Subject: Prosthetic leg for hip-level amputees

Hello,

We run a group of orthopaedic workshops and need a complete right leg for people amputated through the hip joint. It covers the hip joint, an electronically controlled knee, the ankle and the foot. We laminate the pelvic socket ourselves, and your leg must fasten into it. We expect to fit 300 legs a year. Many wearers work on their feet, and we do the servicing.

Wearers weigh up to 100 kg. The leg must pass ISO 10328 at level P5, with 1330 N cyclic on heel and forefoot. Every gram hangs from the pelvis, so please stay under 6 kg without the socket.

For sitting and kneeling, the hip should flex at least 115 degrees and the knee 105. On stairs the knee must resist at least 80 N m anywhere from straight to 90 degrees, and it must not give way when the battery runs out. One charge should last 40 hours. Turning on a planted foot hurts in the socket, so allow at least 10 degrees of twist each way and 5 mm of give along the shin.

Our fitters align with pyramids and receivers to ISO 24562, locked by M8 set screws at 15 N m, and cut 30 mm tube to length. For the first wearer, the knee centre must be 500 mm above the sole, within 10 mm. The foot goes into a shoe 280 mm long and 100 mm wide inside. The knee must be no wider than 90 mm, to fit under trousers.

It will see rain, sweat and -10 to 40 °C, but no swimming.

We can pay about 8,000 euros a leg, without the socket.

Regards,
Head of purchasing

## Design

**1. The forefoot sets the structure**

The toe bolts lie 153 mm ahead of the shin's line, so 1330 N there is 1330 × 0.153 = 204 N m in the shin. The knee axis lies 9 mm further back and sees 215 N m. The heel load acts 48 mm behind the shin and gives only 64 N m.

The 30 mm tube gets a 2 mm wall in 7075 aluminium: 204,000 × 15 / 17,300 mm⁴ = 177 MPa.

The adapters between the modules and the loose pyramids are of hardened 420 stainless steel. Titanium would be lighter, but the price aim rules it out, and the 6 kg limit leaves room for steel. The two pyramids at the knee have solid posts. Each flange is held by four M5 screws, which together clamp with about 40 kN.

**2. A hip centre that no single hinge can reach**

A single hinge would be cheapest. With the leg straight, though, I want the centre of motion slightly ahead of the shin's line, so that heel load presses the hip against its extension stop. That point is nearly 20 mm inside the socket plate, where the wearer is.

A four-bar linkage puts it there without a hinge. The rear link is 100 mm long and the front link 65 mm. In side view the centre starts about 220 mm above the top of the thigh adapter and comes down to about 120 mm as the hip flexes to about 130 degrees. The rear link's upper hinge is tilted 8 degrees and turns the leg outward as it flexes. The front link therefore has ball joints.

A small hydraulic damper brakes the hip. I allow 30 N m at heel strike. At 25 degrees of flexion the rod moves 13 mm per radian, so it carries 30 / 0.013 = 2.3 kN. On the 126 mm² beside the rod that is about 185 bar. A relief valve opens at 220 bar. Two needles set flexion and extension separately, and two polyurethane straps start the swing.

**3. Braking the knee instead of driving it**

A motor that gives 80 N m at 3 rad/s takes 240 W. The cell holds 2 Ah × 3.7 V = 7.4 Wh, which is under two minutes. The wearer therefore swings the knee, and oil resists.

A rotary vane damper would be compact, but it must seal 200 bar along straight edges and corners. A cylinder has round seals. Mine has a 20 mm bore and acts on a 22 mm lever. At its 200 bar relief setting it pushes 314 mm² × 20 MPa = 6.3 kN. The effective arm is:

- 15.0 mm straight: 94 N m
- 21.7 mm at 40 degrees: 136 N m
- 16.3 mm at 90 degrees: 102 N m
- 5.3 mm at 120 degrees: 33 N m

The low value at full bend is the price of a short lever that fits under trousers. The damper is 35.8 mm wide and stands between frame cheeks 38 mm apart.

Under forefoot load the knee rests on its extension stop. The bumper is 21 mm ahead of the axis and would see 215 / 0.021 = 10 kN. It will squash, so after about 3 degrees the rotor's metal nose lands on the frame just ahead of it. The 12 mm axle is sized for 9 kN.

**4. Two small valves and what turns them**

One rotary valve controls flexion and one extension. Each turns 90 degrees, in 0.075 s at its gearmotor's 1200 degrees per second. Accumulator pressure of up to 4 bar pushes a 6 mm valve with 11 N onto a bronze washer. At a friction of 0.15 and a radius of 2.3 mm that takes 0.004 N m, and the motor is rated at 0.025. Seal friction comes on top and must be measured.

A spring-loaded accumulator takes the oil that the rod displaces. Of its 18 mm of travel the rod needs 9.2 and the reserve 4.5. The last 4.3 mm, or 0.86 ml, is for warm oil.

Cell and main board lie in a bay in the frame, under a hood on a silicone gasket. Leads enter through small holes sealed with silicone or grommets, and the motor leads have slack for the damper's swing. Four strain gauge half bridges on the frame measure load, and a magnet on the axle gives the knee angle. Before the cell is empty, the controller turns the flexion valve to high resistance. A capacitor covers sudden loss of power.

**5. One rubber piece for twist and shock**

Separate springs for twist and shock would add length and parts. Instead, a rubber barrel surrounds a 22 mm shaft that slides and turns in two bushes. Stops allow 6 mm and 15 degrees each way. The barrel is squeezed by 0.4 mm in fitting, so 5 mm of give squeezes it by 5.4 mm. At 300 N/mm that would take 5.4 × 300 = 1.6 kN, more than the 1330 N. I therefore take a softer rubber, of 68 Shore A and an estimated 210 N/mm: 5.4 × 210 = 1.1 kN. At 1330 N the shaft moves 5.9 mm, just short of its stop. This rubber isn't in the model yet, which still names 75 Shore A.

**6. A steel leaf in the foot**

Carbon returns more energy, but needs lay-up moulds. For the price I take a 5 mm leaf of 42CrMo4, cut, bent and hardened to 46 HRC. At the adapter's nose it sees 1330 × 111 / (46 × 5² / 6) = 770 MPa. The leaf narrows forward as its moment falls. Heel load goes through an aluminium sole spring into a foam wedge.

**Making 300 a year**

- **Links, housings, knee frame and rotor:** milled from 7075. Rounded pocket corners let stout cutters in, and bores that share an axis are reamed in one pass.
- **Adapters, rods, valves and axles:** turned; cross holes are drilled in jigs. Running faces are ground.
- **Hip sleeve and knee liner:** phosphor bronze, honed after their ports are drilled.
- **Front cover, knee cap, panels and hood:** printed in PA12, with no tooling.
- **Side covers:** moulded in PC-ABS with 1 degree of draft. I judge that these two large pieces repay a tool.
- **Ankle barrel and foot shell:** pressed in moulds.
- **Bought:** seals, valve inserts, bushes, ball joints, gearmotors, cell, screws.

**Assembly and service**

1. Build both dampers, fill them free of air and test them.
2. Hang the hip damper in its housing; then fit straps, front link, rear link and upper part.
3. Bolt the base pyramid to the knee frame and glue on the strain gauges. Pin the knee damper to the rotor, slide both into the frame, and fit damper pin, axle and assist spring. Add the knee pyramid.
4. Plug its lead into the angle board, coat board and plug thinly with silicone and let it cure; once fitted, their side faces the frame and the turning magnet, which the coat must clear. Fit angle board, cell and main board and join the leads; close hood and covers.
5. Build ankle and foot; pull on the shell.
6. Bond the tubes, join the modules, align and torque the set screws.

The hip needles are reached through a window in the cover. The knee's side panels are taped on and peel off over the cover screws.

**Check against the brief**

- **P5, 1330 N:** not met at the hip; the rest is to be tested. The open points are the keel's fatigue life, the narrow metal contact at the knee's extension stop, the stop load on the hip's front link, and the hip under forefoot load, which runs ahead of its centre and tends to flex it. The damper only slows this, so the wearer could fall: a catch must hold the hip straight while the forefoot is loaded, against about 180 N m, and free it for swing, stairs and sitting. Its trigger, weight and cost have to be worked out. With the hip held, about 170 N m would also reach its two loose pyramids, each on one M8 bolt; whether they need four screws, as at the knee, must be calculated. So must the whole leg under the standard's static proof and ultimate loads, which are higher than 1330 N.
- **Under 6 kg:** estimated at 4.9 kg without the hip catch; to be weighed.
- **Hip 115, knee 105 degrees:** met, with about 130 and 120.
- **80 N m to 90 degrees:** met by calculation, lowest 94 N m when straight; to be confirmed on a rig.
- **No collapse with an empty battery:** to be tested.
- **40 hours:** not met yet. The cell allows 2000 / 40 = 50 mA on average, while processor and sensors would draw 20 + 50 = 70 mA. The controller must therefore rest the sensors for three fifths of the time, in pauses of a few milliseconds: 20 + 0.4 × 50 = 40 mA, which leaves 10 for the valve motors. The model doesn't provide for these pauses yet. A cell worn to 80 % allows only 1600 / 40 = 40 mA and leaves the motors nothing, so longer pauses or a larger cell are needed, and then a test.
- **Twist 10 degrees, give 5 mm:** the stops allow 15 and 6. For a load in line with the shaft, 5 mm takes about 1.1 kN. That is below 1330 N, but rests on an estimate: 5 Shore A more, a usual tolerance, makes it about 1.4 kN. The give is therefore not shown yet. The rubber's stiffness is to be tested, and its hardness and tolerance set to suit. Heel load makes the shaft rub in its bushes, so the give must be measured under it.
- **Pyramids and receivers:** laid out after ISO 24562; the fit with the workshops' own parts is to be tested.
- **30 mm tube:** met, both are 30 × 2 mm and clamped at one end, so they can be cut to length.
- **Fastening in the socket:** met, by an aluminium plate 72 mm across that is laminated in.
- **Knee centre 500 ± 10 mm:** met, 504 with a 67 mm shin tube.
- **Shoe 280 × 100 mm:** met, foot 271 × about 92.
- **Knee under 90 mm wide:** met, 78.
- **Rain and sweat:** to be tested. The angle board lies outside the hood and is the weak spot. Water there could falsify the knee's angle and let it give way, so board and plug are coated with neutral-curing silicone.
- **-10 to 40 °C:** to be tested, above all the damping with cold oil.
- **8,000 euros:** not costed; this has to be done before release. Steel adapters, steel keel and printed covers serve it.

The model that follows doesn't yet have the hip catch. No wearer should get the leg before it is built in and tested and the open tests above are passed.

design.py (build123d, millimetres) builds the pieces and their assembly, and ends with product, the parts list, where each made piece names the folder of its shop programs. Its other words: bodies: what moves as one, the first standing still; joins: how the copies of a body hold; joints: a tree, each at 0 in the pose drawn; holds_by: the pair that keeps a setting, or hand, or load; lifted: off the floor for this move; flexible: thin and springy; stops: copies that meet at the end of a range; loops: pins that close a linkage; springs: their two ends; cables: drawn only; order: each copy with the way it comes from, and how far; show: about six seconds of the product at work; stands: false if it is held, hung or bolted down; mounted: what a wall, door or bench holds; part_of: the larger machine; carries: the load of its use; yearly: how many are made in a year; spec: the ratings, loads, sizes and flows of such a product; turn: leaves its place by turning; drives: what moves each axis. Part 1 of 5:

FILE: design.py
"""Right leg for a hip disarticulation: hydraulic four-bar hip, microprocessor knee, torsion and shock ankle, spring foot."""
import functools
import math
from bisect import bisect
from collections import namedtuple
from itertools import accumulate

from build123d import *


# Every piece has x toward the toes, y toward the other leg and z toward the hip.
# An outline is a list of corners (u, v, corner radius, radius of the edge that arrives); a belt is a list of circles (u, v, r), hollow where r < 0.
# A hole is "drill" (pointed), "dimple" (shallow, with a sharper point), "flat", "seat" (flat, H7), "ream" (through, H7), "mouth" (a lead-in alone), "cone" (a 30 degree lead-in for a seal),
# "bevel" (45 degrees, for the bend under a bush's flange), "sunk" (countersunk for a screw of size d), "tap" (blind) or "nut" (tapped through).
Bore = namedtuple("Bore", "kind at way d depth pitch", defaults=[0])
UP, DOWN, FORE, AFT, IN, OUT = (0, 0, 1), (0, 0, -1), (1, 0, 0), (-1, 0, 0), (0, 1, 0), (0, -1, 0)
SIDES = (-1, 1)
QUARTERS = (0, 90, 180, 270)
LEAD_IN, EDGE_BREAK, SEAL_LEAD = 0.4, 0.2, 30
BUSH_BEND, BUSH_BEVEL, BUSH_FLANGE, END_PLAY = 0.7, 1, 1, 0.3  # a hinge has END_PLAY between the flanges of its two bushes
DRILL_POINT, SUNK_HEAD = 140, 2.24  # a countersunk head is so many diameters across, ISO 10642
POINTS = {"drill": DRILL_POINT, "dimple": 118}
PILOT_PITCHES = 2  # a blind thread's pilot hole goes so much deeper
RUN = 0.04  # running clearance, off the shaft
PRESS = 0.03  # interference of a press fit, on the shaft
GROUND = 0.03  # a ground pin is so much under the size of its composite bush (f7)
TIGHT = 0.02  # a seat for a bought pin or bearing is so much under size (N7)
EXPANDED, INSERTED = 0.09, 0.05  # plugs and valve inserts grow by so much once their pin is driven in
WAY_D, PLUG_D, PLUG_L = 3, 4, 3
INSERT_D, CHECK_L, RELIEF_L, SMALL_CHECK_D, SMALL_CHECK_L = 5.5, 7.5, 13, 4, 6  # a forward-flow insert passes oil the way it is put in, a reverse-flow one against it
# Each rod runs through a U-cup, a bronze land and a wiper. The cup's groove is open toward the oil, and a pressed ring keeps it in
CUP_W, CUP_H, CUP_GROOVE, KEEPER_H, WIPER_W, WIPER_H, ROD_LEAD, ROD_NUT_H = 3, 4, 5, 2, 2, 2.5, 20, 2.7
POCKET_R = 6.5
COARSE = {2: 0.4, 2.5: 0.45, 3: 0.5, 4: 0.7, 5: 0.8, 6: 1, 8: 1.25, 10: 1.5}
LOCK_L, LOCK_TIP, LOCK_DEPTH = 6, 1, 1.2  # the cone point of an M4 screw stands so deep in each axle
HEX_KEY = {2: 0.9, 4: 2, 5: 2.5, 6: 3, 8: 4, 10: 5}


def sin(angle):
    return math.sin(math.radians(angle))


def cos(angle):
    return math.cos(math.radians(angle))


def tan(angle):
    return math.tan(math.radians(angle))


def window(half, low, high, radius):
    return [(-half, low, radius), (half, low, radius), (half, high, radius), (-half, high, radius)]


def tapped(kind, at, way, d, depth):
    return Bore(kind, at, way, d, depth, COARSE[d])


def stepped(at, way, seat_d, seat_l, d, depth):
    """An oil way behind the seat of a plug or insert, whose shoulder takes the force of setting it."""
    return [Bore("flat", at, way, seat_d, seat_l), Bore("drill", at, way, d, depth)]


def plugged_ways(ways):
    return [hole for at, way, depth in ways for hole in stepped(at, way, PLUG_D, PLUG_L, WAY_D, depth)]


def bush_bevels(place, y, d, outward=True):
    """The bevels under the flanges of a hinge's two bushes, which lie at y to each side."""
    hinge = Plane(place)
    return [Bore("bevel", tuple(hinge.origin + hinge.y_dir * side * y), tuple(hinge.y_dir * (side if outward else -side)), d, BUSH_BEVEL) for side in SIDES]


def rod_way(d, top):
    """Corners down a gland's bore: the wiper's seat, the land and the cup's groove."""
    wiper, land, cup = d / 2 + WIPER_W, d / 2 + 0.03, d / 2 + CUP_W
    return [(wiper + 0.3, top), (wiper, top - 0.3), (wiper, top - WIPER_H), (land, top - WIPER_H), (land, KEEPER_H + CUP_GROOVE), (cup, KEEPER_H + CUP_GROOVE), (cup, 0.5), (cup + 0.25, 0)]


def seal_keeper(d):
    bore, r = d / 2 + 0.5, d / 2 + CUP_W + PRESS / 2
    return [(bore, 0), (r, 0), (r, KEEPER_H - 0.3), (r - 0.2, KEEPER_H), (bore, KEEPER_H)]


def rod_end(r, d, pitch, thread):
    """Corners from a rod of radius r up the cone that leads its seals on, and over its smaller thread, which runs out a pitch short of the cone."""
    plain = thread[0] - pitch
    return [(r, plain - (r - d / 2) / tan(ROD_LEAD)), (d / 2, plain), (d / 2, thread[1] - 0.5), (d / 2 - 0.5, thread[1]), (0, thread[1])]


# ---------------------------------------------------------------- pose
KNEE_AT = (-1.5, 0, 481.4)
SHIN_LEAN = 20
KNEE_BENT, KNEE_MOST = 70, 120
HIP_TURNED, HIP_STRAIGHT, HIP_MOST = 65, 17, 127  # upper part against rear link; with the link's own swing the thigh flexes 40, 0 and 130 degrees

# ---------------------------------------------------------------- pyramid and receiver, after ISO 24562; z = 0 at the pyramid's foot
DOME_R = 25
POST_R, POST_H, NECK, POST_BORE_R = 11, 12, 12, 3
ROOT_R = 3.2  # every pyramid is of steel, and this radius under its flanks leaves a waist of 13.8. The root of a bored one has 200 MPa from its set screws, and 150 for each 100 N m
FLANK = 14
MOUTH_R, THROAT_R, SWING_R, THROAT_H = 15, 12.5, 14.7, 13.3  # the recess behind the throat lets the post tilt 7 degrees toward each screw
RING_R = 20
SET_D, SET_L, SET_LONG, SET_AT = 8, 12, 16, 8  # for a tilted joint the fitter takes screws of other lengths
TUBE_D, TUBE_WALL = 30, 2
# Two pegs under a loose pyramid's flange square it to its host and carry the leg's twist. At the hip, one countersunk bolt through its post draws it down
BOLT_D, BOLT_HEAD, BOLT_PLAY = 8, 16, 0.4
KEY_D, KEY_H, KEY_AT = 6, 3, 11.5


def dome(r):
    """Height of the pyramid's dome at radius r."""
    return math.sqrt(DOME_R**2 - r**2) - math.sqrt(DOME_R**2 - POST_R**2)


def post(r, z=0):
    """Corners up the dome from radius r, and over the post that the pyramid is cut from."""
    return [(r, z + dome(r)), (POST_R, z, 0, DOME_R), (POST_R, z + POST_H - 0.6), (POST_R - 0.6, z + POST_H)]


def set_screw_place(turn, length):
    """The top of a set screw whose tip bears square on a flank."""
    return Rot(0, 0, turn) * Pos(NECK / 2 + SET_AT * tan(FLANK), 0, SET_AT) * Rot(0, 90 + FLANK, 0) * Pos(0, 0, length)


def set_screw_holes(place=Location(), reach=13):
    tops = [Plane(place * set_screw_place(turn, reach)) for turn in QUARTERS]
    return [tapped("nut", tuple(top.origin), tuple(-top.z_dir), SET_D, reach - 2) for top in tops]


MOUTH = dome(MOUTH_R)
SEAT = [(THROAT_R, THROAT_H), (SWING_R, 10.8), (SWING_R, 5), (THROAT_R, 0), (THROAT_R, dome(THROAT_R)), (MOUTH_R, MOUTH, 0, -DOME_R)]
RING = [*SEAT, (17.5, MOUTH, 0.5), (RING_R, 4, 12)]
SET_HOLES = set_screw_holes()


def bolted_pyramid(r, seat):
    """A pyramid with a flange of radius r, which seats so far under its foot."""
    bore, head = (BOLT_D + BOLT_PLAY) / 2, (BOLT_HEAD + BOLT_PLAY) / 2
    return [(bore, -seat), (r - 0.4, -seat), (r, -seat + 0.4), *post(r), (head, POST_H), (bore, POST_H - head + bore)]


def peg_seats(face):
    return [Bore("seat", tuple(face.origin + face.y_dir * side * KEY_AT), tuple(-face.z_dir), KEY_D, KEY_H + 1) for side in SIDES]


def pyramid_holes(place, seat, depth):
    """The bolt's thread and the pegs' seats in the host of a pyramid that stands at place."""
    face = Plane(place * Pos(0, 0, -seat))
    return [tapped("tap", tuple(face.origin), tuple(-face.z_dir), BOLT_D, depth), *peg_seats(face)]


PYRAMID_R, PYRAMID_SEAT, BASE_SEAT = 17, 5, 13.5
PYRAMID = bolted_pyramid(PYRAMID_R, PYRAMID_SEAT)

# The knee's two pyramids carry the leg's whole moment, 215 N m under the forefoot's load. Each has a solid post, and a flange that four M5 screws draw down with 40 kN:
# the seats stay shut up to 265 N m toward the toes, 180 toward the heel and 225 sideways
FLANGE_T, FLANGE_CIRCLE, FLANGE_SINK, FLANGE_TAP, FLANGE_HOLLOW_R, FLANGE_HOLLOW_H, FLANGE_FLATS = 4, 31.5, 9.4, 9.3, 8, 5, 37
KNEE_SCREWS, BASE_SCREWS = ([(FLANGE_CIRCLE / 2 * cos(turn), side * FLANGE_CIRCLE / 2 * sin(turn)) for turn in turns for side in SIDES] for turns in ((45, 125), (48, 145)))
BASE_PYRAMID = [(FLANGE_HOLLOW_R, -BASE_SEAT), (RING_R - 0.4, -BASE_SEAT), (RING_R, 0.4 - BASE_SEAT), *post(RING_R), (0, POST_H), (0, FLANGE_HOLLOW_H - BASE_SEAT), (FLANGE_HOLLOW_R, FLANGE_HOLLOW_H - BASE_SEAT)]


def flange_holes(screws):
    """The heads lie under the receiver's swing."""
    return [hole for x, y in screws for hole in (Bore("flat", (x, y, 0), DOWN, FLANGE_SINK, BASE_SEAT - FLANGE_T), Bore("drill", (x, y, FLANGE_T - BASE_SEAT), DOWN, 5.3, FLANGE_T + 0.5))]


def flange_threads(place, screws):
    """The screws' threads and the pegs' seats in the host of a flanged pyramid that stands at place."""
    face = Plane(place * Pos(0, 0, -BASE_SEAT))
    return [*[tapped("tap", tuple(face.from_local_coords(at)), tuple(-face.z_dir), 5, FLANGE_TAP) for at in screws], *peg_seats(face)]


PLATE_R, PLATE_Z, PLATE_T = 36, 15, 4  # laminated into the wearer's socket
SOCKET_PLATE = [*RING, (RING_R, PLATE_Z, 2), (PLATE_R, PLATE_Z, 1), (PLATE_R, PLATE_Z + PLATE_T, 1), (THROAT_R + 0.5, PLATE_Z + PLATE_T), (THROAT_R, PLATE_Z + PLATE_T - 0.5)]
PLATE_HOLES = [Bore("drill", (29 * cos(turn), 29 * sin(turn), PLATE_Z + PLATE_T), DOWN, 7, PLATE_T + 0.5) for turn in range(0, 360, 45)]

SLEEVE_R, ADAPTER_L, ADAPTER_SEAT, BOND = 16.5, 47, 17, 0.1
TUBE_ADAPTER = [*RING, (RING_R, 12, 1.5), (SLEEVE_R, 16, 2), (SLEEVE_R, ADAPTER_L - 0.4), (SLEEVE_R - 0.4, ADAPTER_L), (15.4, ADAPTER_L), ((TUBE_D + BOND) / 2, ADAPTER_L - 0.6), ((TUBE_D + BOND) / 2, ADAPTER_SEAT), (THROAT_R, ADAPTER_SEAT)]

DOUBLE_L = 30
DOUBLE_HALF = [*RING, (RING_R, 11, 6)]
DOUBLE_ADAPTER = [*DOUBLE_HALF, (18, DOUBLE_L / 2, 1), (RING_R, DOUBLE_L - 11, 6), (RING_R, DOUBLE_L - 4, 12), (17.5, DOUBLE_L - MOUTH, 0.5), (MOUTH_R, DOUBLE_L - MOUTH), (THROAT_R, DOUBLE_L - dome(THROAT_R), 0, -DOME_R),
                  *[(r, DOUBLE_L - z) for r, z in SEAT[3::-1]]]
DOUBLE_HOLES = SET_HOLES + set_screw_holes(Pos(0, 0, DOUBLE_L) * Rot(180, 0, 0))

SHORT_L = 19
SHORT_ADAPTER = [(POST_BORE_R, THROAT_H), *RING, (RING_R, SHORT_L + dome(RING_R)), *post(RING_R, SHORT_L)[1:], (POST_BORE_R, SHORT_L + POST_H)]

CONNECTOR_L, CONNECTOR_R = 24, 24
DOME_CONNECTOR = [(POST_BORE_R, THROAT_H), *SEAT, (19.5, MOUTH), (CONNECTOR_R, 8, 0, 15), (18, CONNECTOR_L + dome(18), 0, 15), *post(18, CONNECTOR_L)[1:], (POST_BORE_R, CONNECTOR_L + POST_H)]
CONNECTOR_HOLES = set_screw_holes(reach=17)

# Angled tube clamp: z along the tube, from the point where its two axes meet.
KINK, KINK_AT, CLAMP_SHOULDER, CLAMP_SEAT, CLAMP_L = 15, 12, 7, 10, 38
CLAMP_BORE, CLAMP_RING_R, SLIT, CLAMP_SLIT = TUBE_D + 0.04, 21, 1.5, (31, 70)
CLAMP_RECEIVER = Rot(0, -KINK, 0) * Pos(0, 0, -KINK_AT)
CLAMP_RING = [(0, THROAT_H), *SEAT, (18, MOUTH), (CLAMP_RING_R, 2, 6), (CLAMP_RING_R, 27), (0, 27)]
CLAMP_BARREL = [(10, -2), (SLEEVE_R, -2), (SLEEVE_R, CLAMP_L - 0.4), (SLEEVE_R - 0.4, CLAMP_L), (15.4, CLAMP_L), (CLAMP_BORE / 2, CLAMP_L - 0.6), (CLAMP_BORE / 2, CLAMP_SEAT), (10, CLAMP_SEAT)]
CLAMP_HOLES = set_screw_holes(CLAMP_RECEIVER, 14)
SAW_D, SAW_X = 50, -35
BAND_R, BAND_W, BAND_BORE, LUG_X, LUG_SEAT = 18.5, 14, 2 * SLEEVE_R + 0.04, -21.5, 7
BAND = [(0, 0, BAND_R), (-22.5, 5, 5), (-22.5, -5, 5)]


def pinch_holes(z, half):
    """Counterbore, clearance hole and thread for the M5 screw across a slit."""
    return [Bore("flat", (LUG_X, -half, z), IN, 9, half - LUG_SEAT), Bore("drill", (LUG_X, -LUG_SEAT, z), IN, 5.5, LUG_SEAT - 0.6), tapped("nut", (LUG_X, 0, z), IN, 5, half)]


BAND_SEAT = Bore("ream", (0, 0, BAND_W), DOWN, BAND_BORE, BAND_W)
BAND_HOLES = pinch_holes(BAND_W / 2, 15)

# Shin clamp: a pyramid over a slit sleeve with a round lug.
SHIN_CLAMP_L, SHIN_CLAMP_SEAT, COLLAR_R, COLLAR_FROM, SHIN_LUG_Z, SHIN_LUG_R, SHIN_LUG_W, SHIN_RING_R = 34, 10, 18, 16, -25, 6, 10, 28.5
SHIN_CLAMP = [(POST_BORE_R, -5), (13, -5, 1), (13, -SHIN_CLAMP_SEAT), (CLAMP_BORE / 2, -SHIN_CLAMP_SEAT), (CLAMP_BORE / 2, 0.6 - SHIN_CLAMP_L), (15.4, -SHIN_CLAMP_L), (COLLAR_R - 0.5, -SHIN_CLAMP_L), (COLLAR_R, 0.5 - SHIN_CLAMP_L),
              (COLLAR_R, SHIN_LUG_Z - SHIN_LUG_R), (SHIN_RING_R, SHIN_LUG_Z - SHIN_LUG_R, 5.5), (SHIN_RING_R, SHIN_LUG_Z + SHIN_LUG_R, 5.5), (COLLAR_R, SHIN_LUG_Z + SHIN_LUG_R), (COLLAR_R, -COLLAR_FROM), (17, 1 - COLLAR_FROM), *post(17), (POST_BORE_R, POST_H)]
SHIN_CLAMP_PLAN = [(0, 0, COLLAR_R + 0.02), (-18.5, SHIN_LUG_W + 5.5, -5.5), (-32, SHIN_LUG_W, 0), (-32, -SHIN_LUG_W, 0), (-18.5, -SHIN_LUG_W - 5.5, -5.5)]
SHIN_SLIT = (-29, -63)
SHIN_CLAMP_HOLES = pinch_holes(SHIN_LUG_Z, 15)

# The stack: distances to the feet of the pyramids.
ROTOR_FOOT, THIGH_TUBE_L = 42, 103
SHIN_X, BASE_FOOT, SHIN_TUBE_L = 9, -204, 67

# ---------------------------------------------------------------- hip; the housing's origin is its pyramid's foot
HIP_W, HIP_WALL = 24, 4  # half width
REAR_PIVOT, FRONT_PIVOT, TRUNNION_AT, SPRING_AT = (-18, 56), (23, 100), (7, 25), (20, 28)
REAR_L, FRONT_L, UPPER_L = 100, 65, 31
LUG_L, LUG_ANGLE = 24, 48
HIP_TILT, FORK_KINK = 8, 60  # the tilted upper hinge turns the leg out by 6 degrees in a step
HINGE_W, AXLE_D, AXLE_L, ARM_OUT = 17, 10, 49, 25
ARM_IN = HINGE_W + BUSH_FLANGE + END_PLAY / 2
BALL_D, BALL_OD, BALL_W, RACE_W, BALL_SPHERE = 8, 16, 8, 5, 13  # spherical plain bearing GE8 C, ISO 12240-1
EAR_GAP, EAR_FROM, EAR_BACK = 8, 88, 12.5
BALL_SHIFT = 3.4  # the upper ball stands so far inward, which keeps it within 1 mm of the damper's plane while the leg bears weight
CAP_D, CAP_Y, BALL_PIN_L = 11, BALL_W / 2 + 0.03, 22  # each ball's pin lies in two caps, which are pressed into the ears once the link is between them
HOUSING_FLOOR, DAMPER_BAY = 13, 12.5
HOUSING = [(-12, 21, 16), (14, 19, 14), (*FRONT_PIVOT, 10), (7, 98, -6), (-2.5, 74.5, 5), (-14, 71.6, -6), (*REAR_PIVOT, 10)]
HOUSING_DOME = [(19, PYRAMID_SEAT), (39, 28, 0, 24)]
HOUSING_RECESS = [(-40, 44.5), (-6.5, 44.5, 11.5), (-6.5, 90), (-40, 90)]
# pockets from the front: floor x, half width, from z, to z
HOUSING_POCKETS = [(13, HIP_W - HIP_WALL, HOUSING_FLOOR, EAR_FROM), (-3.5, HIP_W - HIP_WALL, 33, EAR_FROM), (-10.5, DAMPER_BAY, HOUSING_FLOOR, EAR_FROM), (-24, DAMPER_BAY, HOUSING_FLOOR, 45)]
HOUSING_R, HOUSING_BLEND = 7.5, 2
EAR_ROOM = window(HIP_W - HIP_WALL, 70, 130, HOUSING_R)
COVER_LEAN = math.degrees(math.atan2(FRONT_PIVOT[0] - 14, FRONT_PIVOT[1] - 19) - math.asin(4 / math.dist(FRONT_PIVOT, (14, 19))))
HIP_COVER_PLACE = Pos(14, 0, 19) * Rot(0, COVER_LEAN, 0) * Pos(14, 0, 0)
HIP_COVER_W, HIP_COVER_L, HIP_COVER_EDGE, HIP_COVER_CROWN = 21, 78, 1.5, 4.5
HIP_COVER_SCREWS = [Pos(3.2, side * 14.5, 73) * Rot(0, 90, 0) for side in SIDES]
TRUNNION_HEAD, TRUNNION_SUNK = 11, 2
HOUSING_HOLES = [
    *pyramid_holes(Rot(180, 0, 0), PYRAMID_SEAT, 11),
    Bore("ream", (REAR_PIVOT[0], -HINGE_W, REAR_PIVOT[1]), IN, AXLE_D, 2 * HINGE_W),
    Bore("ream", (FRONT_PIVOT[0], -HIP_W, FRONT_PIVOT[1]), IN, CAP_D, 2 * HIP_W),
    Bore("ream", (SPRING_AT[0], -HIP_W, SPRING_AT[1]), IN, 5 - TIGHT, 2 * HIP_W),
    *[Bore("flat", (TRUNNION_AT[0], side * HIP_W, TRUNNION_AT[1]), (0, -side, 0), TRUNNION_HEAD + 0.2, TRUNNION_SUNK) for side in SIDES],
    *[Bore("nut", (TRUNNION_AT[0], side * (HIP_W - TRUNNION_SUNK), TRUNNION_AT[1]), (0, -side, 0), 8, HIP_W - TRUNNION_SUNK - DAMPER_BAY, 1) for side in SIDES],
    tapped("nut", (REAR_PIVOT[0] - 10, 0, REAR_PIVOT[1]), FORE, 4, 6),
    *[tapped("tap", tuple((HIP_COVER_PLACE * place * Pos(0, 0, -3.2)).position), (-cos(COVER_LEAN), 0, sin(COVER_LEAN)), 3, 6) for place in HIP_COVER_SCREWS],
]
TRUNNION = [(0, -17.5), (2.6, -17.5), (3 - RUN / 2, -17.1), (3 - RUN / 2, -11.9), (3.4, -11.9), (4, -11.3), (4, -TRUNNION_SUNK - 1.6), (3.3, -TRUNNION_SUNK - 1.6), (3.3, -TRUNNION_SUNK), (TRUNNION_HEAD / 2, -TRUNNION_SUNK), (TRUNNION_HEAD / 2, -0.4), (TRUNNION_HEAD / 2 - 0.4, 0), (0, 0)]
TRUNNION_KEY, TRUNNION_KEY_DEPTH = 4, 3.5
AXLE_HOLLOW_TO = 7
REAR_AXLE_HALF = [((AXLE_D - 0.01) / 2 - LOCK_DEPTH, LOCK_TIP / 2), ((AXLE_D - 0.01) / 2, LOCK_TIP / 2 + LOCK_DEPTH), ((AXLE_D - 0.01) / 2, AXLE_L / 2 - 0.5), (4.5, AXLE_L / 2), (3.5, AXLE_L / 2), (3, AXLE_L / 2 - 0.5),
                  (3, AXLE_HOLLOW_TO), (0, AXLE_HOLLOW_TO - 3 / tan(DRILL_POINT / 2))]  # from the groove for the lock screw's point
REAR_AXLE = [*[(r, -z) for r, z in REAR_AXLE_HALF[::-1]], *REAR_AXLE_HALF]
LOWER_CAP_L, UPPER_CAP_L, CAP_BORE_L, PULLER_D = HIP_W - CAP_Y, HINGE_W - BALL_SHIFT - CAP_Y, (BALL_PIN_L - BALL_W) / 2 + 0.2, 3


def ball_cap(length):
    """From the ball's face outward; the thread in its end takes a puller."""
    r, bore = (CAP_D + PRESS) / 2, (BALL_D + 0.02) / 2
    return [(bore + 0.3, 0), (5, 0), (r, 1.5), (r, length - 0.3), (r - 0.3, length), (PULLER_D / 2, length), (PULLER_D / 2, CAP_BORE_L), (bore, CAP_BORE_L), (bore, 0.3)]


# Rear link: origin on its lower axle.
UPPER_HINGE = Pos(0, -(REAR_L - FORK_KINK) * tan(HIP_TILT), REAR_L) * Rot(HIP_TILT, 0, 0)
LINK_BACK, EYE_R = -16, 10.5
WEB_FACE, WEB_FROM, WEB_TO, WEB_BLEND = -7, 12, 45, 12  # the tilted hinge thrusts the outer arm sideways, so the web is thick and blends widely into the arms
SCOOP_R, SCOOP_X, SCOOP_Y, SCOOP_FROM, SCOOP_TO = 10, -13.5, 32.5, 29, 56
REAR_LINK_HOLES = [Bore("ream", (0, -ARM_OUT, 0), IN, 12, 2 * ARM_OUT), Bore("ream", tuple((UPPER_HINGE * Pos(0, -ARM_OUT, 0)).position), (0, cos(HIP_TILT), sin(HIP_TILT)), 12, 2 * ARM_OUT)]
REAR_LINK_BEVELS = [*bush_bevels(Location(), ARM_IN, 12), *bush_bevels(UPPER_HINGE, ARM_IN, 12)]

# Front link: origin in its lower ball, z through the upper one.
LUG_AT = (-LUG_L * sin(LUG_ANGLE), LUG_L * cos(LUG_ANGLE))
FRONT_LINK = [(0, 0, 11.5), (27, 33, -30), (0, FRONT_L, 10.5), (*LUG_AT, 8.5)]
LINK_W, LOWER_EYE_W, UPPER_EYE_W, LOWER_EYE_ROOM, UPPER_EYE_ROOM = 12, 7, 5, 17.5, 20  # the lower eye is wider than the rod's slot, so that both cheeks run on into it
FRONT_EYES = [(0, LOWER_EYE_W, LOWER_EYE_ROOM), (FRONT_L, UPPER_EYE_W, UPPER_EYE_ROOM)]
ROD_SLOT_W, ROD_SLOT_R, ROD_SLOT_ANGLE = 5.5, 25, 76  # cut by a side mill that comes in at this angle
ROD_SLOT_PATH = [(LUG_AT[0] - out * sin(ROD_SLOT_ANGLE), LUG_AT[1] + out * cos(ROD_SLOT_ANGLE)) for out in (13.8, 38)]
FRONT_LINK_HOLES = [*[Bore("ream", (0, -half, z), IN, BALL_OD - TIGHT, 2 * half) for z, half, _ in FRONT_EYES], Bore("ream", (LUG_AT[0], -LINK_W, LUG_AT[1]), IN, BALL_D, 2 * LINK_W)]
STRAP_L, STRAP_T, STRAP_Y = 65, 4.4, 14.6
STRAP = [(0, 0, 6), (13, 10, -10), (13, STRAP_L - 12, -10), (0, STRAP_L, 7), (-13, STRAP_L - 12, -10), (-13, 10, -10)]
CLIP_Y, ROD_PIN_L, ROD_PIN_R = 16.9, 19.6, (BALL_D + 0.02) / 2
ROD_PIN_HALF = [(ROD_PIN_R, CLIP_Y - 0.03), (3.5, CLIP_Y - 0.03), (3.5, CLIP_Y + 0.95), (ROD_PIN_R, CLIP_Y + 0.95), (ROD_PIN_R, ROD_PIN_L - 0.3), (3.7, ROD_PIN_L), (0, ROD_PIN_L)]
ROD_PIN = [*[(r, -z) for r, z in ROD_PIN_HALF[::-1]], *ROD_PIN_HALF]

# Upper part: origin on the upper axle, its chin square to x
UPPER_DROOP = 15
UPPER_BALL = (UPPER_L * cos(UPPER_DROOP), -UPPER_L * sin(UPPER_DROOP))
CHIN_X, CHIN_BUMPER_Z, CHIN_SUNK = 18.9, -30, 8.3  # the bumper stands 1.7 proud, so that the chin stops the hip before the piston meets its gland
BOSS_LEAN = 40
UPPER_PYRAMID = Pos(6, 0, 30) * Rot(0, -BOSS_LEAN, 0)
UPPER_SLOTS = [(floor, [(y + BALL_SHIFT, z, r) for y, z, r in window(EAR_GAP, low, 12, HOUSING_R)]) for floor, low in ((CHIN_X, -50), (CHIN_X - 2, -22))]
BOSS_FACE = [(UPPER_PYRAMID * Pos(x, 0, -PYRAMID_SEAT - 3)).position for x in (16, -16)]
UPPER_PART = [(0, 0, 10), (9, -34, 5), (CHIN_X - 2, -37, 2), (CHIN_X + 6, -24.4, -6), (*UPPER_BALL, 11), (30.3, 9.2, -6), (26.1, 23.7, 8), *[(p.X, p.Z, 3) for p in BOSS_FACE]]
BUMPER_D, BUMPER_L = 12, 10
UPPER_HOLES = [
    Bore("ream", (0, -HINGE_W, 0), IN, AXLE_D, 2 * HINGE_W),
    Bore("ream", (UPPER_BALL[0], -HINGE_W, UPPER_BALL[1]), IN, CAP_D, 2 * HINGE_W),
    Bore("flat", (CHIN_X, BALL_SHIFT, CHIN_BUMPER_Z), AFT, BUMPER_D + 0.1, CHIN_SUNK),
    *pyramid_holes(UPPER_PYRAMID, PYRAMID_SEAT, 11),
    tapped("nut", (-10, 0, 0), FORE, 4, 6),
]

# Hip damper: origin on the trunnions, z along the rod. The rod moves 31 mm a radian at full extension and 13 at 25 degrees of flexion: 30 N m at heel strike is 2.3 kN and 185 bar.
# Flexion drives oil from under the piston through the sleeve's free port, then through the outer needle, into the chamber of the foam that takes the rod's oil, and from there up through the refill valve.
# Extension drives it down through the inner check valve and needle. In a stumble the relief valve lets it down to the foam at 220 bar: 36 N m at 25 degrees
HD_W, HD_TOP, HD_BOTTOM, HD_CHIN, HD_FACE, HD_BEVEL = 12, 42, -7.5, 21.5, 23.5, 4
HD_BORE, HD_FLOOR, HD_GLAND, HD_PISTON, HD_ROD = 18, 5.5, 30.5, 14, 6
GALLERY_X, GALLERY_Y, NEEDLE_Z, WINDOW_Z, TOP_PORT_Z, INSERTS_TOP, FOAM_X, FOAM_Z = 13.5, 6.5, 9.8, 15.5, 29, 27.4, 14.5, 1
LARGE_PLUG, GALLERY_PLUG, GALLERY_D = (5, 4), (6, 5), 3.5
Gallery = namedtuple("Gallery", "x y foot insert plug")  # insert and plug: diameter, length; no two inserts are of one size
GALLERIES = RELIEF_WAY, REFILL_WAY, CHECK_WAY = (Gallery(GALLERY_X, -7, 4.5, (INSERT_D, RELIEF_L), GALLERY_PLUG), Gallery(17, 0, 3, (INSERT_D, CHECK_L), GALLERY_PLUG),
                                                 Gallery(GALLERY_X, GALLERY_Y, NEEDLE_Z, (SMALL_CHECK_D, SMALL_CHECK_L), LARGE_PLUG))
HIP_WAYS = [((GALLERY_X, HD_W, TOP_PORT_Z), OUT, HD_W + GALLERY_Y), ((HD_FACE, 0, TOP_PORT_Z), AFT, HD_FACE - 7)]
NEEDLE_SEAT_X, NEEDLE_THREAD, NEEDLE_SEAL_Z, STEM_END, DETENT_Z = 10.5, 3.5, -7.05, -11.5, -3.5
HIP_DAMPER = [(-HD_W, HD_BOTTOM, 1), (HD_CHIN, HD_BOTTOM, 6), (HD_CHIN, 1, 5.5), (HD_FACE, 5.5), (HD_FACE, HD_TOP), (-HD_W, HD_TOP)]
HIP_DAMPER_FRONT = [(HD_BEVEL - HD_W, HD_BOTTOM), (HD_W - HD_BEVEL, HD_BOTTOM), (HD_W, HD_BOTTOM + HD_BEVEL), (HD_W, HD_TOP), (-HD_W, HD_TOP), (-HD_W, HD_BOTTOM + HD_BEVEL)]
HIP_DAMPER_HOLES = [
    Bore("seat", (0, 0, HD_TOP), DOWN, HD_BORE, HD_TOP - HD_FLOOR),
    Bore("tap", (0, 0, HD_TOP), DOWN, 20, 5.4, 1),
    Bore("cone", (0, 0, HD_TOP - 7.4), DOWN, HD_BORE, 0.7),
    Bore("ream", (0, 0, HD_FLOOR), DOWN, 8, HD_FLOOR - HD_BOTTOM),
    *[Bore("seat", (0, side * HD_W, 0), (0, -side, 0), 8, 6) for side in SIDES],
    *[hole for x, y, foot, (d, length), plug in GALLERIES for hole in (Bore("flat", (x, y, HD_TOP), DOWN, *plug), *stepped((x, y, HD_TOP), DOWN, d, HD_TOP - INSERTS_TOP + length, GALLERY_D, HD_TOP - foot))],
    *plugged_ways(HIP_WAYS),
    tapped("tap", (HD_FACE, 0, WINDOW_Z), AFT, 6, 6.6),
    Bore("drill", (HD_FACE, 0, WINDOW_Z), AFT, 5, HD_FACE - 7),
    *[hole for side in SIDES for hole in (Bore("tap", (HD_FACE, side * GALLERY_Y, NEEDLE_Z), AFT, 5, 4.4, 0.5), Bore("seat", (HD_FACE, side * GALLERY_Y, NEEDLE_Z), AFT, 4, HD_FACE - NEEDLE_SEAT_X), Bore("drill", (NEEDLE_SEAT_X, side * GALLERY_Y, NEEDLE_Z), AFT, 1.5, 6))],
    tapped("tap", (FOAM_X, HD_W, FOAM_Z), OUT, 10, 8.4),
    Bore("flat", (FOAM_X, HD_W, FOAM_Z), OUT, 8.5, 2 * HD_W - 2),
    tapped("nut", (-HD_W, 0, DETENT_Z), FORE, 4, HD_W - 3),
]
HD_SLEEVE_R, HD_STUB_R, SLEEVE_TOP, SLEEVE_SEAL_Z = (HD_BORE - 0.03) / 2, (8 - RUN) / 2, HD_GLAND - 0.15, 23.5
SLEEVE_FLOOR, HONE_FROM = 8, 9.6  # the bore is honed once its ports are drilled, and the hone runs out in a relief
FREE_PORTS = ((0, WINDOW_Z), (120, WINDOW_Z - 1.5), (240, WINDOW_Z + 1.5))  # turn, height: the port that faces the window sets the free swing, and a ball plunger holds it there
HIP_SLEEVE = [(0, STEM_END), (3.1, STEM_END), (3.5, STEM_END + 0.4), (3.5, HD_BOTTOM), (HD_STUB_R, HD_BOTTOM + 0.5), (HD_STUB_R, 1), (2.8, 1), (2.8, 3), (HD_STUB_R, 3), (HD_STUB_R, HD_FLOOR), (8.5, HD_FLOOR), (HD_SLEEVE_R, HD_FLOOR + 0.5),
              (HD_SLEEVE_R, NEEDLE_Z - 2), (8.2, NEEDLE_Z - 2), (8.2, NEEDLE_Z + 1), (HD_SLEEVE_R, NEEDLE_Z + 1), (HD_SLEEVE_R, SLEEVE_SEAL_Z - 0.65), (8.2, SLEEVE_SEAL_Z - 0.65), (8.2, SLEEVE_SEAL_Z + 0.65), (HD_SLEEVE_R, SLEEVE_SEAL_Z + 0.65),
              (HD_SLEEVE_R, 26.7), (8.2, 27.5), (8.2, SLEEVE_TOP), (HD_PISTON / 2 + 0.3, SLEEVE_TOP), (HD_PISTON / 2, SLEEVE_TOP - 0.6),
              (HD_PISTON / 2, HONE_FROM), (HD_PISTON / 2 + 0.15, HONE_FROM), (HD_PISTON / 2 + 0.15, SLEEVE_FLOOR), (0, SLEEVE_FLOOR)]
HIP_SLEEVE_PORTS = [*[Bore("drill", (9 * cos(turn), 9 * sin(turn), z), (-cos(turn), -sin(turn), 0), 1.5, 3) for turn, z in (*FREE_PORTS, (0, NEEDLE_Z - 1), (0, TOP_PORT_Z))],
                    *[Bore("dimple", (-4 * cos(turn), -4 * sin(turn), DETENT_Z), (cos(turn), sin(turn), 0), 2, 0.4) for turn, _ in FREE_PORTS]]
SLEEVE_KEY = 6  # a spanner reaches this hexagon through the gap under the cover
GLAND_THREAD, GLAND_FLANGE = 7.2, HD_TOP - HD_GLAND  # the flange seats on the body, and leaves the sleeve free to turn
HIP_GLAND_H = GLAND_FLANGE + 2
HIP_GLAND = [(8.6, 0), (8.98, 0.4), (8.98, 0.9), (7.8, 0.9), (7.8, 2.9), (8.98, 2.9), (8.98, GLAND_THREAD), (9.4, GLAND_THREAD), (10, GLAND_THREAD + 0.6), (10, GLAND_FLANGE - 0.9), (9.3, GLAND_FLANGE - 0.9), (9.3, GLAND_FLANGE), (11.8, GLAND_FLANGE),
             (11.8, HIP_GLAND_H - 0.4), (11.4, HIP_GLAND_H), *rod_way(HD_ROD, HIP_GLAND_H)]
HIP_GLAND_HOLES = [Bore("drill", (side * 7.3, 0, HIP_GLAND_H), DOWN, 2, 3) for side in SIDES]
# Rod and piston are one piece; its fine thread has no neck, and is locked in the eye by a nut: 143 MPa at 2.3 kN.
# The piston runs over the sleeve's ports, so it has no soft ring: it is ground to 0.012 under the honed bore, and two grooves centre it. It passes under a tenth of the needle's flow.
HIP_ROD_L, HIP_ROD_THREAD, HIP_THREAD_D, HIP_ROD_PITCH, HIP_EYE_NECK, HIP_EYE_T, HIP_PISTON_H = 34, (-3.2, 6), 5, 0.5, 15, 4.5, 6
HIP_ROD_R, HIP_PISTON_R, HIP_PISTON_Z = (HD_ROD - 0.02) / 2, (HD_PISTON - 0.012) / 2, -HIP_ROD_L - HIP_PISTON_H
HIP_PISTON_GROOVES = [corner for z in (HIP_PISTON_Z + 1.6, HIP_PISTON_Z + 3.5) for corner in ((HIP_PISTON_R, z), (6.6, z), (6.6, z + 0.5), (HIP_PISTON_R, z + 0.5))]
HIP_ROD = [(0, HIP_PISTON_Z), (6.6, HIP_PISTON_Z), (HIP_PISTON_R, HIP_PISTON_Z + 0.4), *HIP_PISTON_GROOVES, (HIP_PISTON_R, -HIP_ROD_L - 0.8), (6.2, -HIP_ROD_L), (HIP_ROD_R, -HIP_ROD_L, 0.8),
           *rod_end(HIP_ROD_R, HIP_THREAD_D, HIP_ROD_PITCH, HIP_ROD_THREAD)]
HIP_EYE = [(0, 0, 10.5), (-10.3, -12.4, -5.5), (-4.8, -HIP_EYE_NECK, 0), (4.8, -HIP_EYE_NECK, 0), (10.3, -12.4, -5.5)]
HIP_EYE_HOLES = [Bore("ream", (0, -HIP_EYE_T, 0), IN, BALL_OD - TIGHT, 2 * HIP_EYE_T), Bore("nut", (0, 0, -HIP_EYE_NECK), UP, HIP_THREAD_D, HIP_EYE_NECK - 7, HIP_ROD_PITCH)]
# The needle's 3 degree taper leaves 0.08 mm2 as drawn; it shuts two thirds of a turn further in.
NEEDLE = [(0, -14.2), (0.67, -14.2), (0.79, -11.9), (1.25, -11.4), (1.25, -8.6), (1.98, -8.4), (1.98, NEEDLE_SEAL_Z - 0.65), (1.2, NEEDLE_SEAL_Z - 0.65), (1.2, NEEDLE_SEAL_Z + 0.65), (1.98, NEEDLE_SEAL_Z + 0.65),
          (1.98, -NEEDLE_THREAD), (2.2, -NEEDLE_THREAD), (2.5, 0.3 - NEEDLE_THREAD), (2.5, -0.3), (2.2, 0), (0, 0)]
NEEDLE_SLOT_W, NEEDLE_SLOT_DEPTH = 1, 1

# ---------------------------------------------------------------- knee; origin on its axis
HEAD_R, HEAD_Y, CHEEK_IN, CHEEK_OUT = 37, 28, 19, 25
FRAME_FOOT, FRAME_FLOOR, FRAME_FRONT, RIM_X = BASE_FOOT + BASE_SEAT, -180, 28, 25
FRAME = [(0, 0, HEAD_R), (-24, -44, -12), (-12, -90, 4), (-11, FRAME_FOOT + 2, 2), (RIM_X - 2, FRAME_FOOT + 2, 2), (RIM_X + 10, -38, -10)]
FRAME_TOE_W, FRAME_TOE_X = 16, SHIN_X + RING_R  # the frame's toe bears the front of the base pyramid's flange
FRAME_TOE = [(RIM_X - 5, FRAME_FOOT), (FRAME_TOE_X, FRAME_FOOT), (FRAME_TOE_X, FRAME_FOOT + 7), (RIM_X, FRAME_FOOT + 13, 0, -POCKET_R), (RIM_X - 5, FRAME_FOOT + 13)]
FRAME_WINDOWS = [(5, -84, 24, 44), (5, -140, 22, 32)]  # centre x, z, width, height
WEB_REAR, WEB_FRONT, WEB_TOP = 16, 19, -42
SHELF_REAR, SHELF_TOP, SHELF_UNDER = 10, -14, -22.5
LEVER, LEVER_RISE, DAMPER_FOOT = 22, 42, (0, -166)
LEVER_AT = (-LEVER * cos(LEVER_RISE), LEVER * sin(LEVER_RISE))
KNEE_AXLE_D, KNEE_BUSH_L, PIN_D = 12, 9, 8
PIN_SEAT, LEVER_PIN_L, DAMPER_PIN_L = PIN_D - GROUND - TIGHT, 35, 50
# Extension assist: a flat spiral spring on the axle's outer end, wound to 1 N m with the knee straight and 1.9 N m at full flexion
ASSIST_W, ASSIST_T, ASSIST_R, ASSIST_PITCH, ASSIST_TURNS, ASSIST_Y, ASSIST_PIN_D = 4, 1.5, 7.2, 2.25, 6, HEAD_Y + 0.3, 3
ASSIST_EYE = ASSIST_R + ASSIST_TURNS * ASSIST_PITCH + (ASSIST_T + ASSIST_PIN_D) / 2 + 0.1
BUTTON_AT, BUTTON_FLOOR, BUTTON_BOSS = (13, -32), 30.5, 28.5
COVER_SCREWS = [(4, -116, 32.7), (4, -183, 29.2)]  # x, z, y of the head; under the panels
COVER_PEG, CAP_SCREW_Y, CAP_SCREW_Z, CAP_PEG_Z, FRONT_PEG_Y, FRONT_PEG_Z, PEG_D = (-6, -56), 22, -61.5, -18.3, 5.5, -186.8, 4
# Cell and main board lie in a bay in the frame's front, which a hood shuts on a gasket
BAY_TOP, BAY_FLOOR, BAY_R, BAY_RIM = -45.5, -173, 3.2, 3.5
GASKET_T, GASKET_FREE, HOOD_W, HOOD_X, HOOD_WALL, HOOD_PLAY = 0.8, 1, 18, 32, 1.5, 0.2
HOOD_SCREWS = [(side * CAP_SCREW_Y, z) for side in SIDES for z in (-49, -85, -122, -162)]
HOOD_BOLTS = [*[(y, z, 2.9) for y, z in HOOD_SCREWS], *[(side * CAP_SCREW_Y, CAP_SCREW_Z, 3.4) for side in SIDES]]  # y, z, clearance hole
BAY = window(CHEEK_IN, BAY_FLOOR, BAY_TOP, BAY_R)
GASKET = window(CHEEK_OUT, BAY_FLOOR - BAY_RIM, BAY_TOP + BAY_RIM, BAY_RIM)
BOARD_W, BOARD_L, BOARD_T, BOARD_CORNER, BOARD_Z, BOARD_GAP = 36, 56, 1.6, 2, -135.5, 1.5
BOARD_SCREWS = [(side * 14.5, end * 24.5) for side in SIDES for end in SIDES]
PLUGS = {"cell": (-5.5, 23.6), "angle": (5.5, 23.8), "button": (-14.2, 16.5), "charger": (14.2, 16.5), "gauges 1": (-14.2, -16.2), "gauges 2": (14.2, -16.2), "valve 1": (-5.5, -23.8), "valve 2": (5.5, -23.8)}
PLUGS_X, SENSOR_PLUG = WEB_FRONT + BOARD_GAP + BOARD_T + 3.7, (-11.5, -5.5)  # mouths of JST SH and GH sockets
SENSOR_SCREW_X, SENSOR_GAP, SENSOR_T, SENSOR_W, SENSOR_H, SENSOR_CORNER = 18.5, 5, 1, 44, 18, 4
CELL_Z, CELL_L, CELL_W, CELL_T = -74, 52, 34, 10
TRAY_FLOOR, TRAY_T, TRAY_PLAY, TRAY_RIM = 1, 1.1, 0.15, 5.5
PAD_W, PAD_L, PAD_T = 25, 40, 3
# A half bridge lies on each of the four posts beside the lower windows. The two cheeks' halves make a rear and a front bridge, in which sideways bending cancels:
# 50 N m on the toes strain the rear posts by 0.03 %. The controller takes their moment about the damper's line, which the damper's own force doesn't change
GAUGES_X, GAUGES_Z, GAUGE_W, GAUGE_L = (-11.2, 18), -140, 5, 9
LEAD_Y, LEAD_Z, LEAD_HOLE, LEAD_D = 9, -168.5, 6, 1.6
FEED_X, FEED_D = 22, 2  # holes for leads through the cheeks; they and the motors' lead holes are filled with silicone once the leads are in
FEEDS = {"button": (-1, -104), "charger": (1, -106), "angle": (1, -103), "gauges 1": (-1, -167), "gauges 2": (1, -167)}  # side, z
FRAME_HOLES = [
    Bore("ream", (0, -HEAD_Y, 0), IN, KNEE_AXLE_D + 2, 2 * HEAD_Y),
    Bore("ream", (ASSIST_EYE, -HEAD_Y, 0), IN, ASSIST_PIN_D - TIGHT, HEAD_Y - CHEEK_IN),
    *[Bore("flat", (BUTTON_AT[0], side * HEAD_Y, BUTTON_AT[1]), (0, -side, 0), 17, HEAD_Y - 5) for side in SIDES],
    Bore("ream", (DAMPER_FOOT[0], -CHEEK_OUT, DAMPER_FOOT[1]), IN, PIN_SEAT, 2 * CHEEK_OUT),
    *[tapped(kind, (x, side * CHEEK_OUT, z), (0, -side, 0), 3, depth) for (x, z, _), kind, depth in zip(COVER_SCREWS, ("nut", "tap"), (CHEEK_OUT - CHEEK_IN, 9)) for side in SIDES],
    *[Bore("drill", (COVER_PEG[0], side * CHEEK_OUT, COVER_PEG[1]), (0, -side, 0), PEG_D + 0.2, 6.5) for side in SIDES],
    *[tapped("nut", (side * SENSOR_SCREW_X, HEAD_Y, 0), OUT, 2.5, HEAD_Y - CHEEK_IN) for side in SIDES],
    *[tapped("tap", (RIM_X, side * CAP_SCREW_Y, CAP_SCREW_Z), AFT, 3, 10) for side in SIDES],
    *[tapped("tap", (RIM_X, y, z), AFT, 2.5, 6) for y, z in HOOD_SCREWS],
    *[Bore("drill", (FEED_X, side * CHEEK_OUT, z), (0, -side, 0), FEED_D, CHEEK_OUT - CHEEK_IN + 1) for side, z in FEEDS.values()],
    Bore("drill", (FRAME_FRONT, 0, CAP_PEG_Z), AFT, PEG_D + 0.2, 6),
    *[Bore("drill", (FRAME_TOE_X, side * FRONT_PEG_Y, FRONT_PEG_Z), AFT, PEG_D + 0.2, 5) for side in SIDES],
    *[tapped("nut", (WEB_FRONT, y, BOARD_Z + z), AFT, 2.5, WEB_FRONT - WEB_REAR) for y, z in BOARD_SCREWS],  # set with thread sealant
    *[Bore("drill", (WEB_FRONT, side * LEAD_Y, LEAD_Z), AFT, LEAD_HOLE, 3.5) for side in SIDES],
    *flange_threads(Pos(SHIN_X, 0, BASE_FOOT) * Rot(180, 0, 0), BASE_SCREWS),
]
FRAME_BEVELS = bush_bevels(Location(), CHEEK_IN, KNEE_AXLE_D + 2)

# Rotor, as it stands with the knee straight.
ROTOR_W, ROTOR_R, ROTOR_PAD, ROTOR_END, ROTOR_BUMPER_X = CHEEK_IN - BUSH_FLANGE - END_PLAY / 2, 34, ROTOR_FOOT - BASE_SEAT, -7, 21
NOSE_W, NOSE_END = 12, SHELF_TOP + 1.5  # the nose holds all but the tip of the bumper, so that the stop is firm
NOSE = [(0, 0, SHELF_REAR), (12, NOSE_END + 3, 3), (29.5, NOSE_END + 2, 2), (31.7, ROTOR_END + 2, 2)]
ROTOR_TOE = (4 * cos(KNEE_MOST) - 22 * sin(KNEE_MOST), -4 * sin(KNEE_MOST) - 22 * cos(KNEE_MOST))  # meets the shelf at full flexion
ROTOR = [(0, 0, SHELF_REAR), (11.2, ROTOR_END - 5.5, -5.5), (31.7, ROTOR_END + 2, 2), (0, 0, ROTOR_R), (RING_R, ROTOR_PAD - 1, 1), (-RING_R, ROTOR_PAD - 1, 1), (*LEVER_AT, 9), (*ROTOR_TOE, SHELF_REAR - 4)]
ROTOR_SLOT_W, ROTOR_SLOT_FLOOR = 6.2, -7.3
ROTOR_HOLES = [
    Bore("ream", (0, -ROTOR_W, 0), IN, KNEE_AXLE_D, 2 * ROTOR_W),
    Bore("ream", (LEVER_AT[0], -ROTOR_W, LEVER_AT[1]), IN, PIN_SEAT, 2 * ROTOR_W),
    Bore("drill", (20, -ROTOR_W, 9.5), IN, 15, 2 * ROTOR_W + 0.5),
    *flange_threads(Pos(0, 0, ROTOR_FOOT), KNEE_SCREWS),
    Bore("drill", (0, 0, ROTOR_PAD), DOWN, 5, ROTOR_PAD - 13),
    tapped("nut", (0, 0, 13), DOWN, 4, 8),
    Bore("flat", (ROTOR_BUMPER_X, 0, NOSE_END), UP, BUMPER_D + 0.1, BUMPER_L - (NOSE_END - SHELF_TOP)),
]
AXLE_FROM, AXLE_TO, AXLE_R, MAGNET_D, MAGNET_H = -34.7, HEAD_Y - 2, (KNEE_AXLE_D - GROUND) / 2, 6, 2.5
# The axle's steel would short the magnet, so a brass carrier holds it 2 beyond the axle's end: the Hall chip gets about 50 mT
CARRIER_R, CARRIER_H, CARRIER_STEM_R, CARRIER_STEM_L, MAGNET_SEAT_R = 4.5, 4.5, 3.5, 3, (MAGNET_D + BOND) / 2
MAGNET_CARRIER = [(0, -CARRIER_STEM_L), (CARRIER_STEM_R - 0.4, -CARRIER_STEM_L), (CARRIER_STEM_R - RUN / 2, 0.4 - CARRIER_STEM_L), (CARRIER_STEM_R - RUN / 2, 0), (CARRIER_R, 0), (CARRIER_R, CARRIER_H - 0.3), (CARRIER_R - 0.3, CARRIER_H),
                  (MAGNET_SEAT_R, CARRIER_H), (MAGNET_SEAT_R, CARRIER_H - MAGNET_H), (0, CARRIER_H - MAGNET_H)]
CIRCLIP_Y, AXLE_SLOT_W, AXLE_SLOT_FLOOR, AXLE_SLOT_TURN = ASSIST_Y + ASSIST_W + 0.1, ASSIST_T + 0.1, 0.1 - ASSIST_Y, 70  # the slot for the spring's tang, from the toes with the knee straight

KNEE_AXLE = [(0, AXLE_FROM), (5.6, AXLE_FROM), (AXLE_R, AXLE_FROM + 0.4), (AXLE_R, -CIRCLIP_Y - 1.1), (5.75, -CIRCLIP_Y - 1.1), (5.75, -CIRCLIP_Y), (AXLE_R, -CIRCLIP_Y), (AXLE_R, AXLE_TO - 0.4), (5.6, AXLE_TO),
             (CARRIER_STEM_R + 0.3, AXLE_TO), (CARRIER_STEM_R, AXLE_TO - 0.3), (CARRIER_STEM_R, AXLE_TO - CARRIER_STEM_L - 0.5), (0, AXLE_TO - CARRIER_STEM_L - 0.5)]


def ground_pin(length):
    r, half = (PIN_D - GROUND) / 2, length / 2
    return [(0, -half), (r - 0.4, -half), (r, 0.8 - half), (r, half - 0.8), (r - 0.4, half), (0, half)]


# Knee damper: origin on its lower pin, z along the rod. Stroke 37. A relief valve holds each side of the piston to 200 bar.
# Each side sends its oil through its own valve to the accumulator, and is filled from there, at 2.3 to 4 bar, through a check valve that needs 1.7 at 400 degrees a second.
# The accumulator's 18 mm of travel take a reserve for cold and weeping (4.5, or 0.9 ml), the rod's oil (9.2) and 60 K of warming (4.3)
KD_REAR, KD_FRONT, KD_W, KD_SPLIT, KD_BLOCK, KD_TOP, BARREL_R = -19.5, 15.5, 17.9, 46, 73, 125, 15.4
KD_FLOOR, KD_GLAND, KD_BORE, KD_PISTON, KD_ROD = 64, 112, 26, 20, 8
VALVE_X, VALVE_Y, VALVE_L, VALVE_BORE, PORT_Z, RETURN_Z, RETURN_X = 6.5, 9, 12.3, 3.5, 55, 60.5, -1.3
SPOOL_D, VALVE_SLEEVE_D, VALVE_SLEEVE_L = 6, 8, VALVE_L + 0.1
STORE_X, STORE_D, STORE_FLOOR, STORE_TOP, STORE_H, STORE_STEM = -8.5, 16, 7.5, 35.4, 6, 14.5
MOTOR_D, MOTOR_L, MOTOR_Z, MOTOR_BORE, MOTOR_FLOOR, MOTOR_LEAD_X, SLEEVE_L = 10, 25, 36, 12, 7.5, 9.5, 18
# Three screws stand round the rod's line: two from above at the back, one from below in front, whose head seats where the base has its full depth.
KD_SCREWS, KD_FRONT_SCREW, KD_DOWELS = [(-14, side * 13) for side in SIDES], (11.5, 0, 8), [(-8, side * 14.5) for side in SIDES]
RISER = (-2.5, 13, KD_BLOCK - 3)  # from the extension valve to the jacket round the liner
# A check valve and a relief valve under the piston, and another pair under the jacket: x, y, top of the way. The flexion valve is fed from the way over the first check valve.
KNEE_CHECKS, KNEE_RELIEFS = ([(-5.4, side * 4, KD_FLOOR + 0.2), (-12.8, side * 3.7, KD_BLOCK - 3)] for side in SIDES)
KNEE_WAYS = [((*RISER[:2], KD_SPLIT), UP, RISER[2] - KD_SPLIT), *[((KD_FRONT, side * VALVE_Y, PORT_Z), AFT, KD_FRONT - x) for side, (x, _, _) in zip(SIDES, (KNEE_CHECKS[0], RISER))],
             ((KNEE_CHECKS[0][0], -KD_W, PORT_Z + 0.5), IN, KD_W + KNEE_CHECKS[0][1]), ((RISER[0], KD_W, PORT_Z), OUT, KD_W - VALVE_Y),
             ((VALVE_X, KD_W, RETURN_Z), OUT, KD_W + VALVE_Y), ((KD_FRONT, 0, RETURN_Z), AFT, KD_FRONT - RETURN_X)]
# With both valves open and the rod out, the damper is pumped empty at the gland's bleed screw and flushed through the filling valve. The bleed screw is shut, and oil is pumped on
# until a depth gauge in the vent finds the accumulator's piston 4.5 off its stop. The filling valve holds that charge while its screw goes in
FILL_AT, FILL_DEPTH = (0, -KD_W, 60), 13
VALVE_SEATS = [Bore("seat", (VALVE_X, side * VALVE_Y, KD_SPLIT), UP, VALVE_SLEEVE_D, VALVE_SLEEVE_L) for side in SIDES]
KD_PLAN = [(KD_REAR, -KD_W, 5), (KD_FRONT, -KD_W, 3), (KD_FRONT, KD_W, 3), (KD_REAR, KD_W, 5)]
CYLINDER_HOLES = [
    Bore("seat", (0, 0, KD_TOP), DOWN, KD_BORE, KD_TOP - KD_FLOOR),
    Bore("nut", (0, 0, KD_TOP), DOWN, 28, 6.2, 1),
    Bore("flat", (0, 0, KD_TOP), DOWN, 27, 7),
    Bore("cone", (0, 0, KD_TOP - 7), DOWN, KD_BORE, 0.85),
    *[Bore("drill", (x, y, KD_SPLIT), UP, 4.5, KD_BLOCK - KD_SPLIT + 0.5) for x, y in KD_SCREWS],
    tapped("tap", (*KD_FRONT_SCREW[:2], KD_SPLIT), UP, 4, 8.6),
    *[Bore("seat", (x, y, KD_SPLIT), UP, 3 + TIGHT, 5.5) for x, y in KD_DOWELS],
    *VALVE_SEATS,
    *[Bore("drill", seat.at, UP, VALVE_BORE, RETURN_Z - KD_SPLIT) for seat in VALVE_SEATS],
    *plugged_ways(KNEE_WAYS),
    *[hole for places, length in ((KNEE_CHECKS, CHECK_L), (KNEE_RELIEFS, RELIEF_L)) for x, y, z in places for hole in stepped((x, y, KD_SPLIT), UP, INSERT_D, length, 4, z - KD_SPLIT)],
    Bore("drill", (RETURN_X, 0, KD_SPLIT), UP, WAY_D, RETURN_Z - KD_SPLIT),  # to the accumulator
    tapped("tap", FILL_AT, IN, 5, 5.2),
    *stepped(FILL_AT, IN, SMALL_CHECK_D, FILL_DEPTH, 2, KD_W),
]
FACE_SEAL_R, FACE_SEAL_DEPTH = 10, 0.75
THRUST_BORE, THRUST_D, THRUST_T = 3.3, 13.2, 1  # the washer takes the oil's thrust on a valve off its motor
CROSS_PIN_D, CROSS_PIN_L, CROSS_PIN_Z, CROSS_PIN_TURN, HOME_PIN_D, HOME_PIN_L = 1.5, 10, -3.2, -27, 2.5, 5
DAMPER_BASE = [(0, 0, 8.5), (KD_FRONT - 3, 9, 3), (KD_FRONT, KD_SPLIT, 0), (KD_REAR, KD_SPLIT, 0), (KD_REAR + 4, 9, 4)]
BASE_HOLES = [
    Bore("ream", (0, -KD_W, 0), IN, 10, 2 * KD_W),
    *bush_bevels(Location(), KD_W, 10, outward=False),
    Bore("seat", (STORE_X, 0, KD_SPLIT), DOWN, STORE_D, KD_SPLIT - STORE_FLOOR),
    Bore("flat", (STORE_X, 0, KD_SPLIT), DOWN, 2 * FACE_SEAL_R, FACE_SEAL_DEPTH),
    Bore("cone", (STORE_X, 0, KD_SPLIT - FACE_SEAL_DEPTH), DOWN, STORE_D, 0.9),
    *[hole for side in SIDES for hole in (
        Bore("flat", (VALVE_X, side * VALVE_Y, KD_SPLIT), DOWN, THRUST_D + 0.3, THRUST_T),
        Bore("flat", (VALVE_X, side * VALVE_Y, KD_SPLIT), DOWN, MOTOR_BORE, KD_SPLIT - MOTOR_Z + SLEEVE_L),
        Bore("flat", (VALVE_X, side * VALVE_Y, MOTOR_Z - SLEEVE_L), DOWN, MOTOR_D + 0.5, MOTOR_Z - SLEEVE_L - MOTOR_FLOOR),
        Bore("flat", (MOTOR_LEAD_X, side * VALVE_Y, -5), UP, 3.5, MOTOR_FLOOR + 5.5),
        Bore("ream", (VALVE_X, side * KD_W, KD_SPLIT + CROSS_PIN_Z), (0, -side, 0), HOME_PIN_D - TIGHT, 3.5))],
    *[tapped("tap", (x, y, KD_SPLIT), DOWN, 4, 9.5) for x, y in KD_SCREWS],
    Bore("flat", (*KD_FRONT_SCREW[:2], -5), UP, 7.5, KD_FRONT_SCREW[2] + 5),
    Bore("drill", (*KD_FRONT_SCREW[:2], KD_SPLIT), DOWN, 4.5, KD_SPLIT - KD_FRONT_SCREW[2] + 0.5),
    *[Bore("seat", (x, y, KD_SPLIT), DOWN, 3 - TIGHT, 6) for x, y in KD_DOWELS],
    Bore("flat", (STORE_X, 0, -6), UP, 2.5, STORE_FLOOR + 6.5),  # vent, under the piston's stem
]
LINER_L, LINER_R = KD_GLAND - KD_FLOOR, (KD_BORE - RUN) / 2
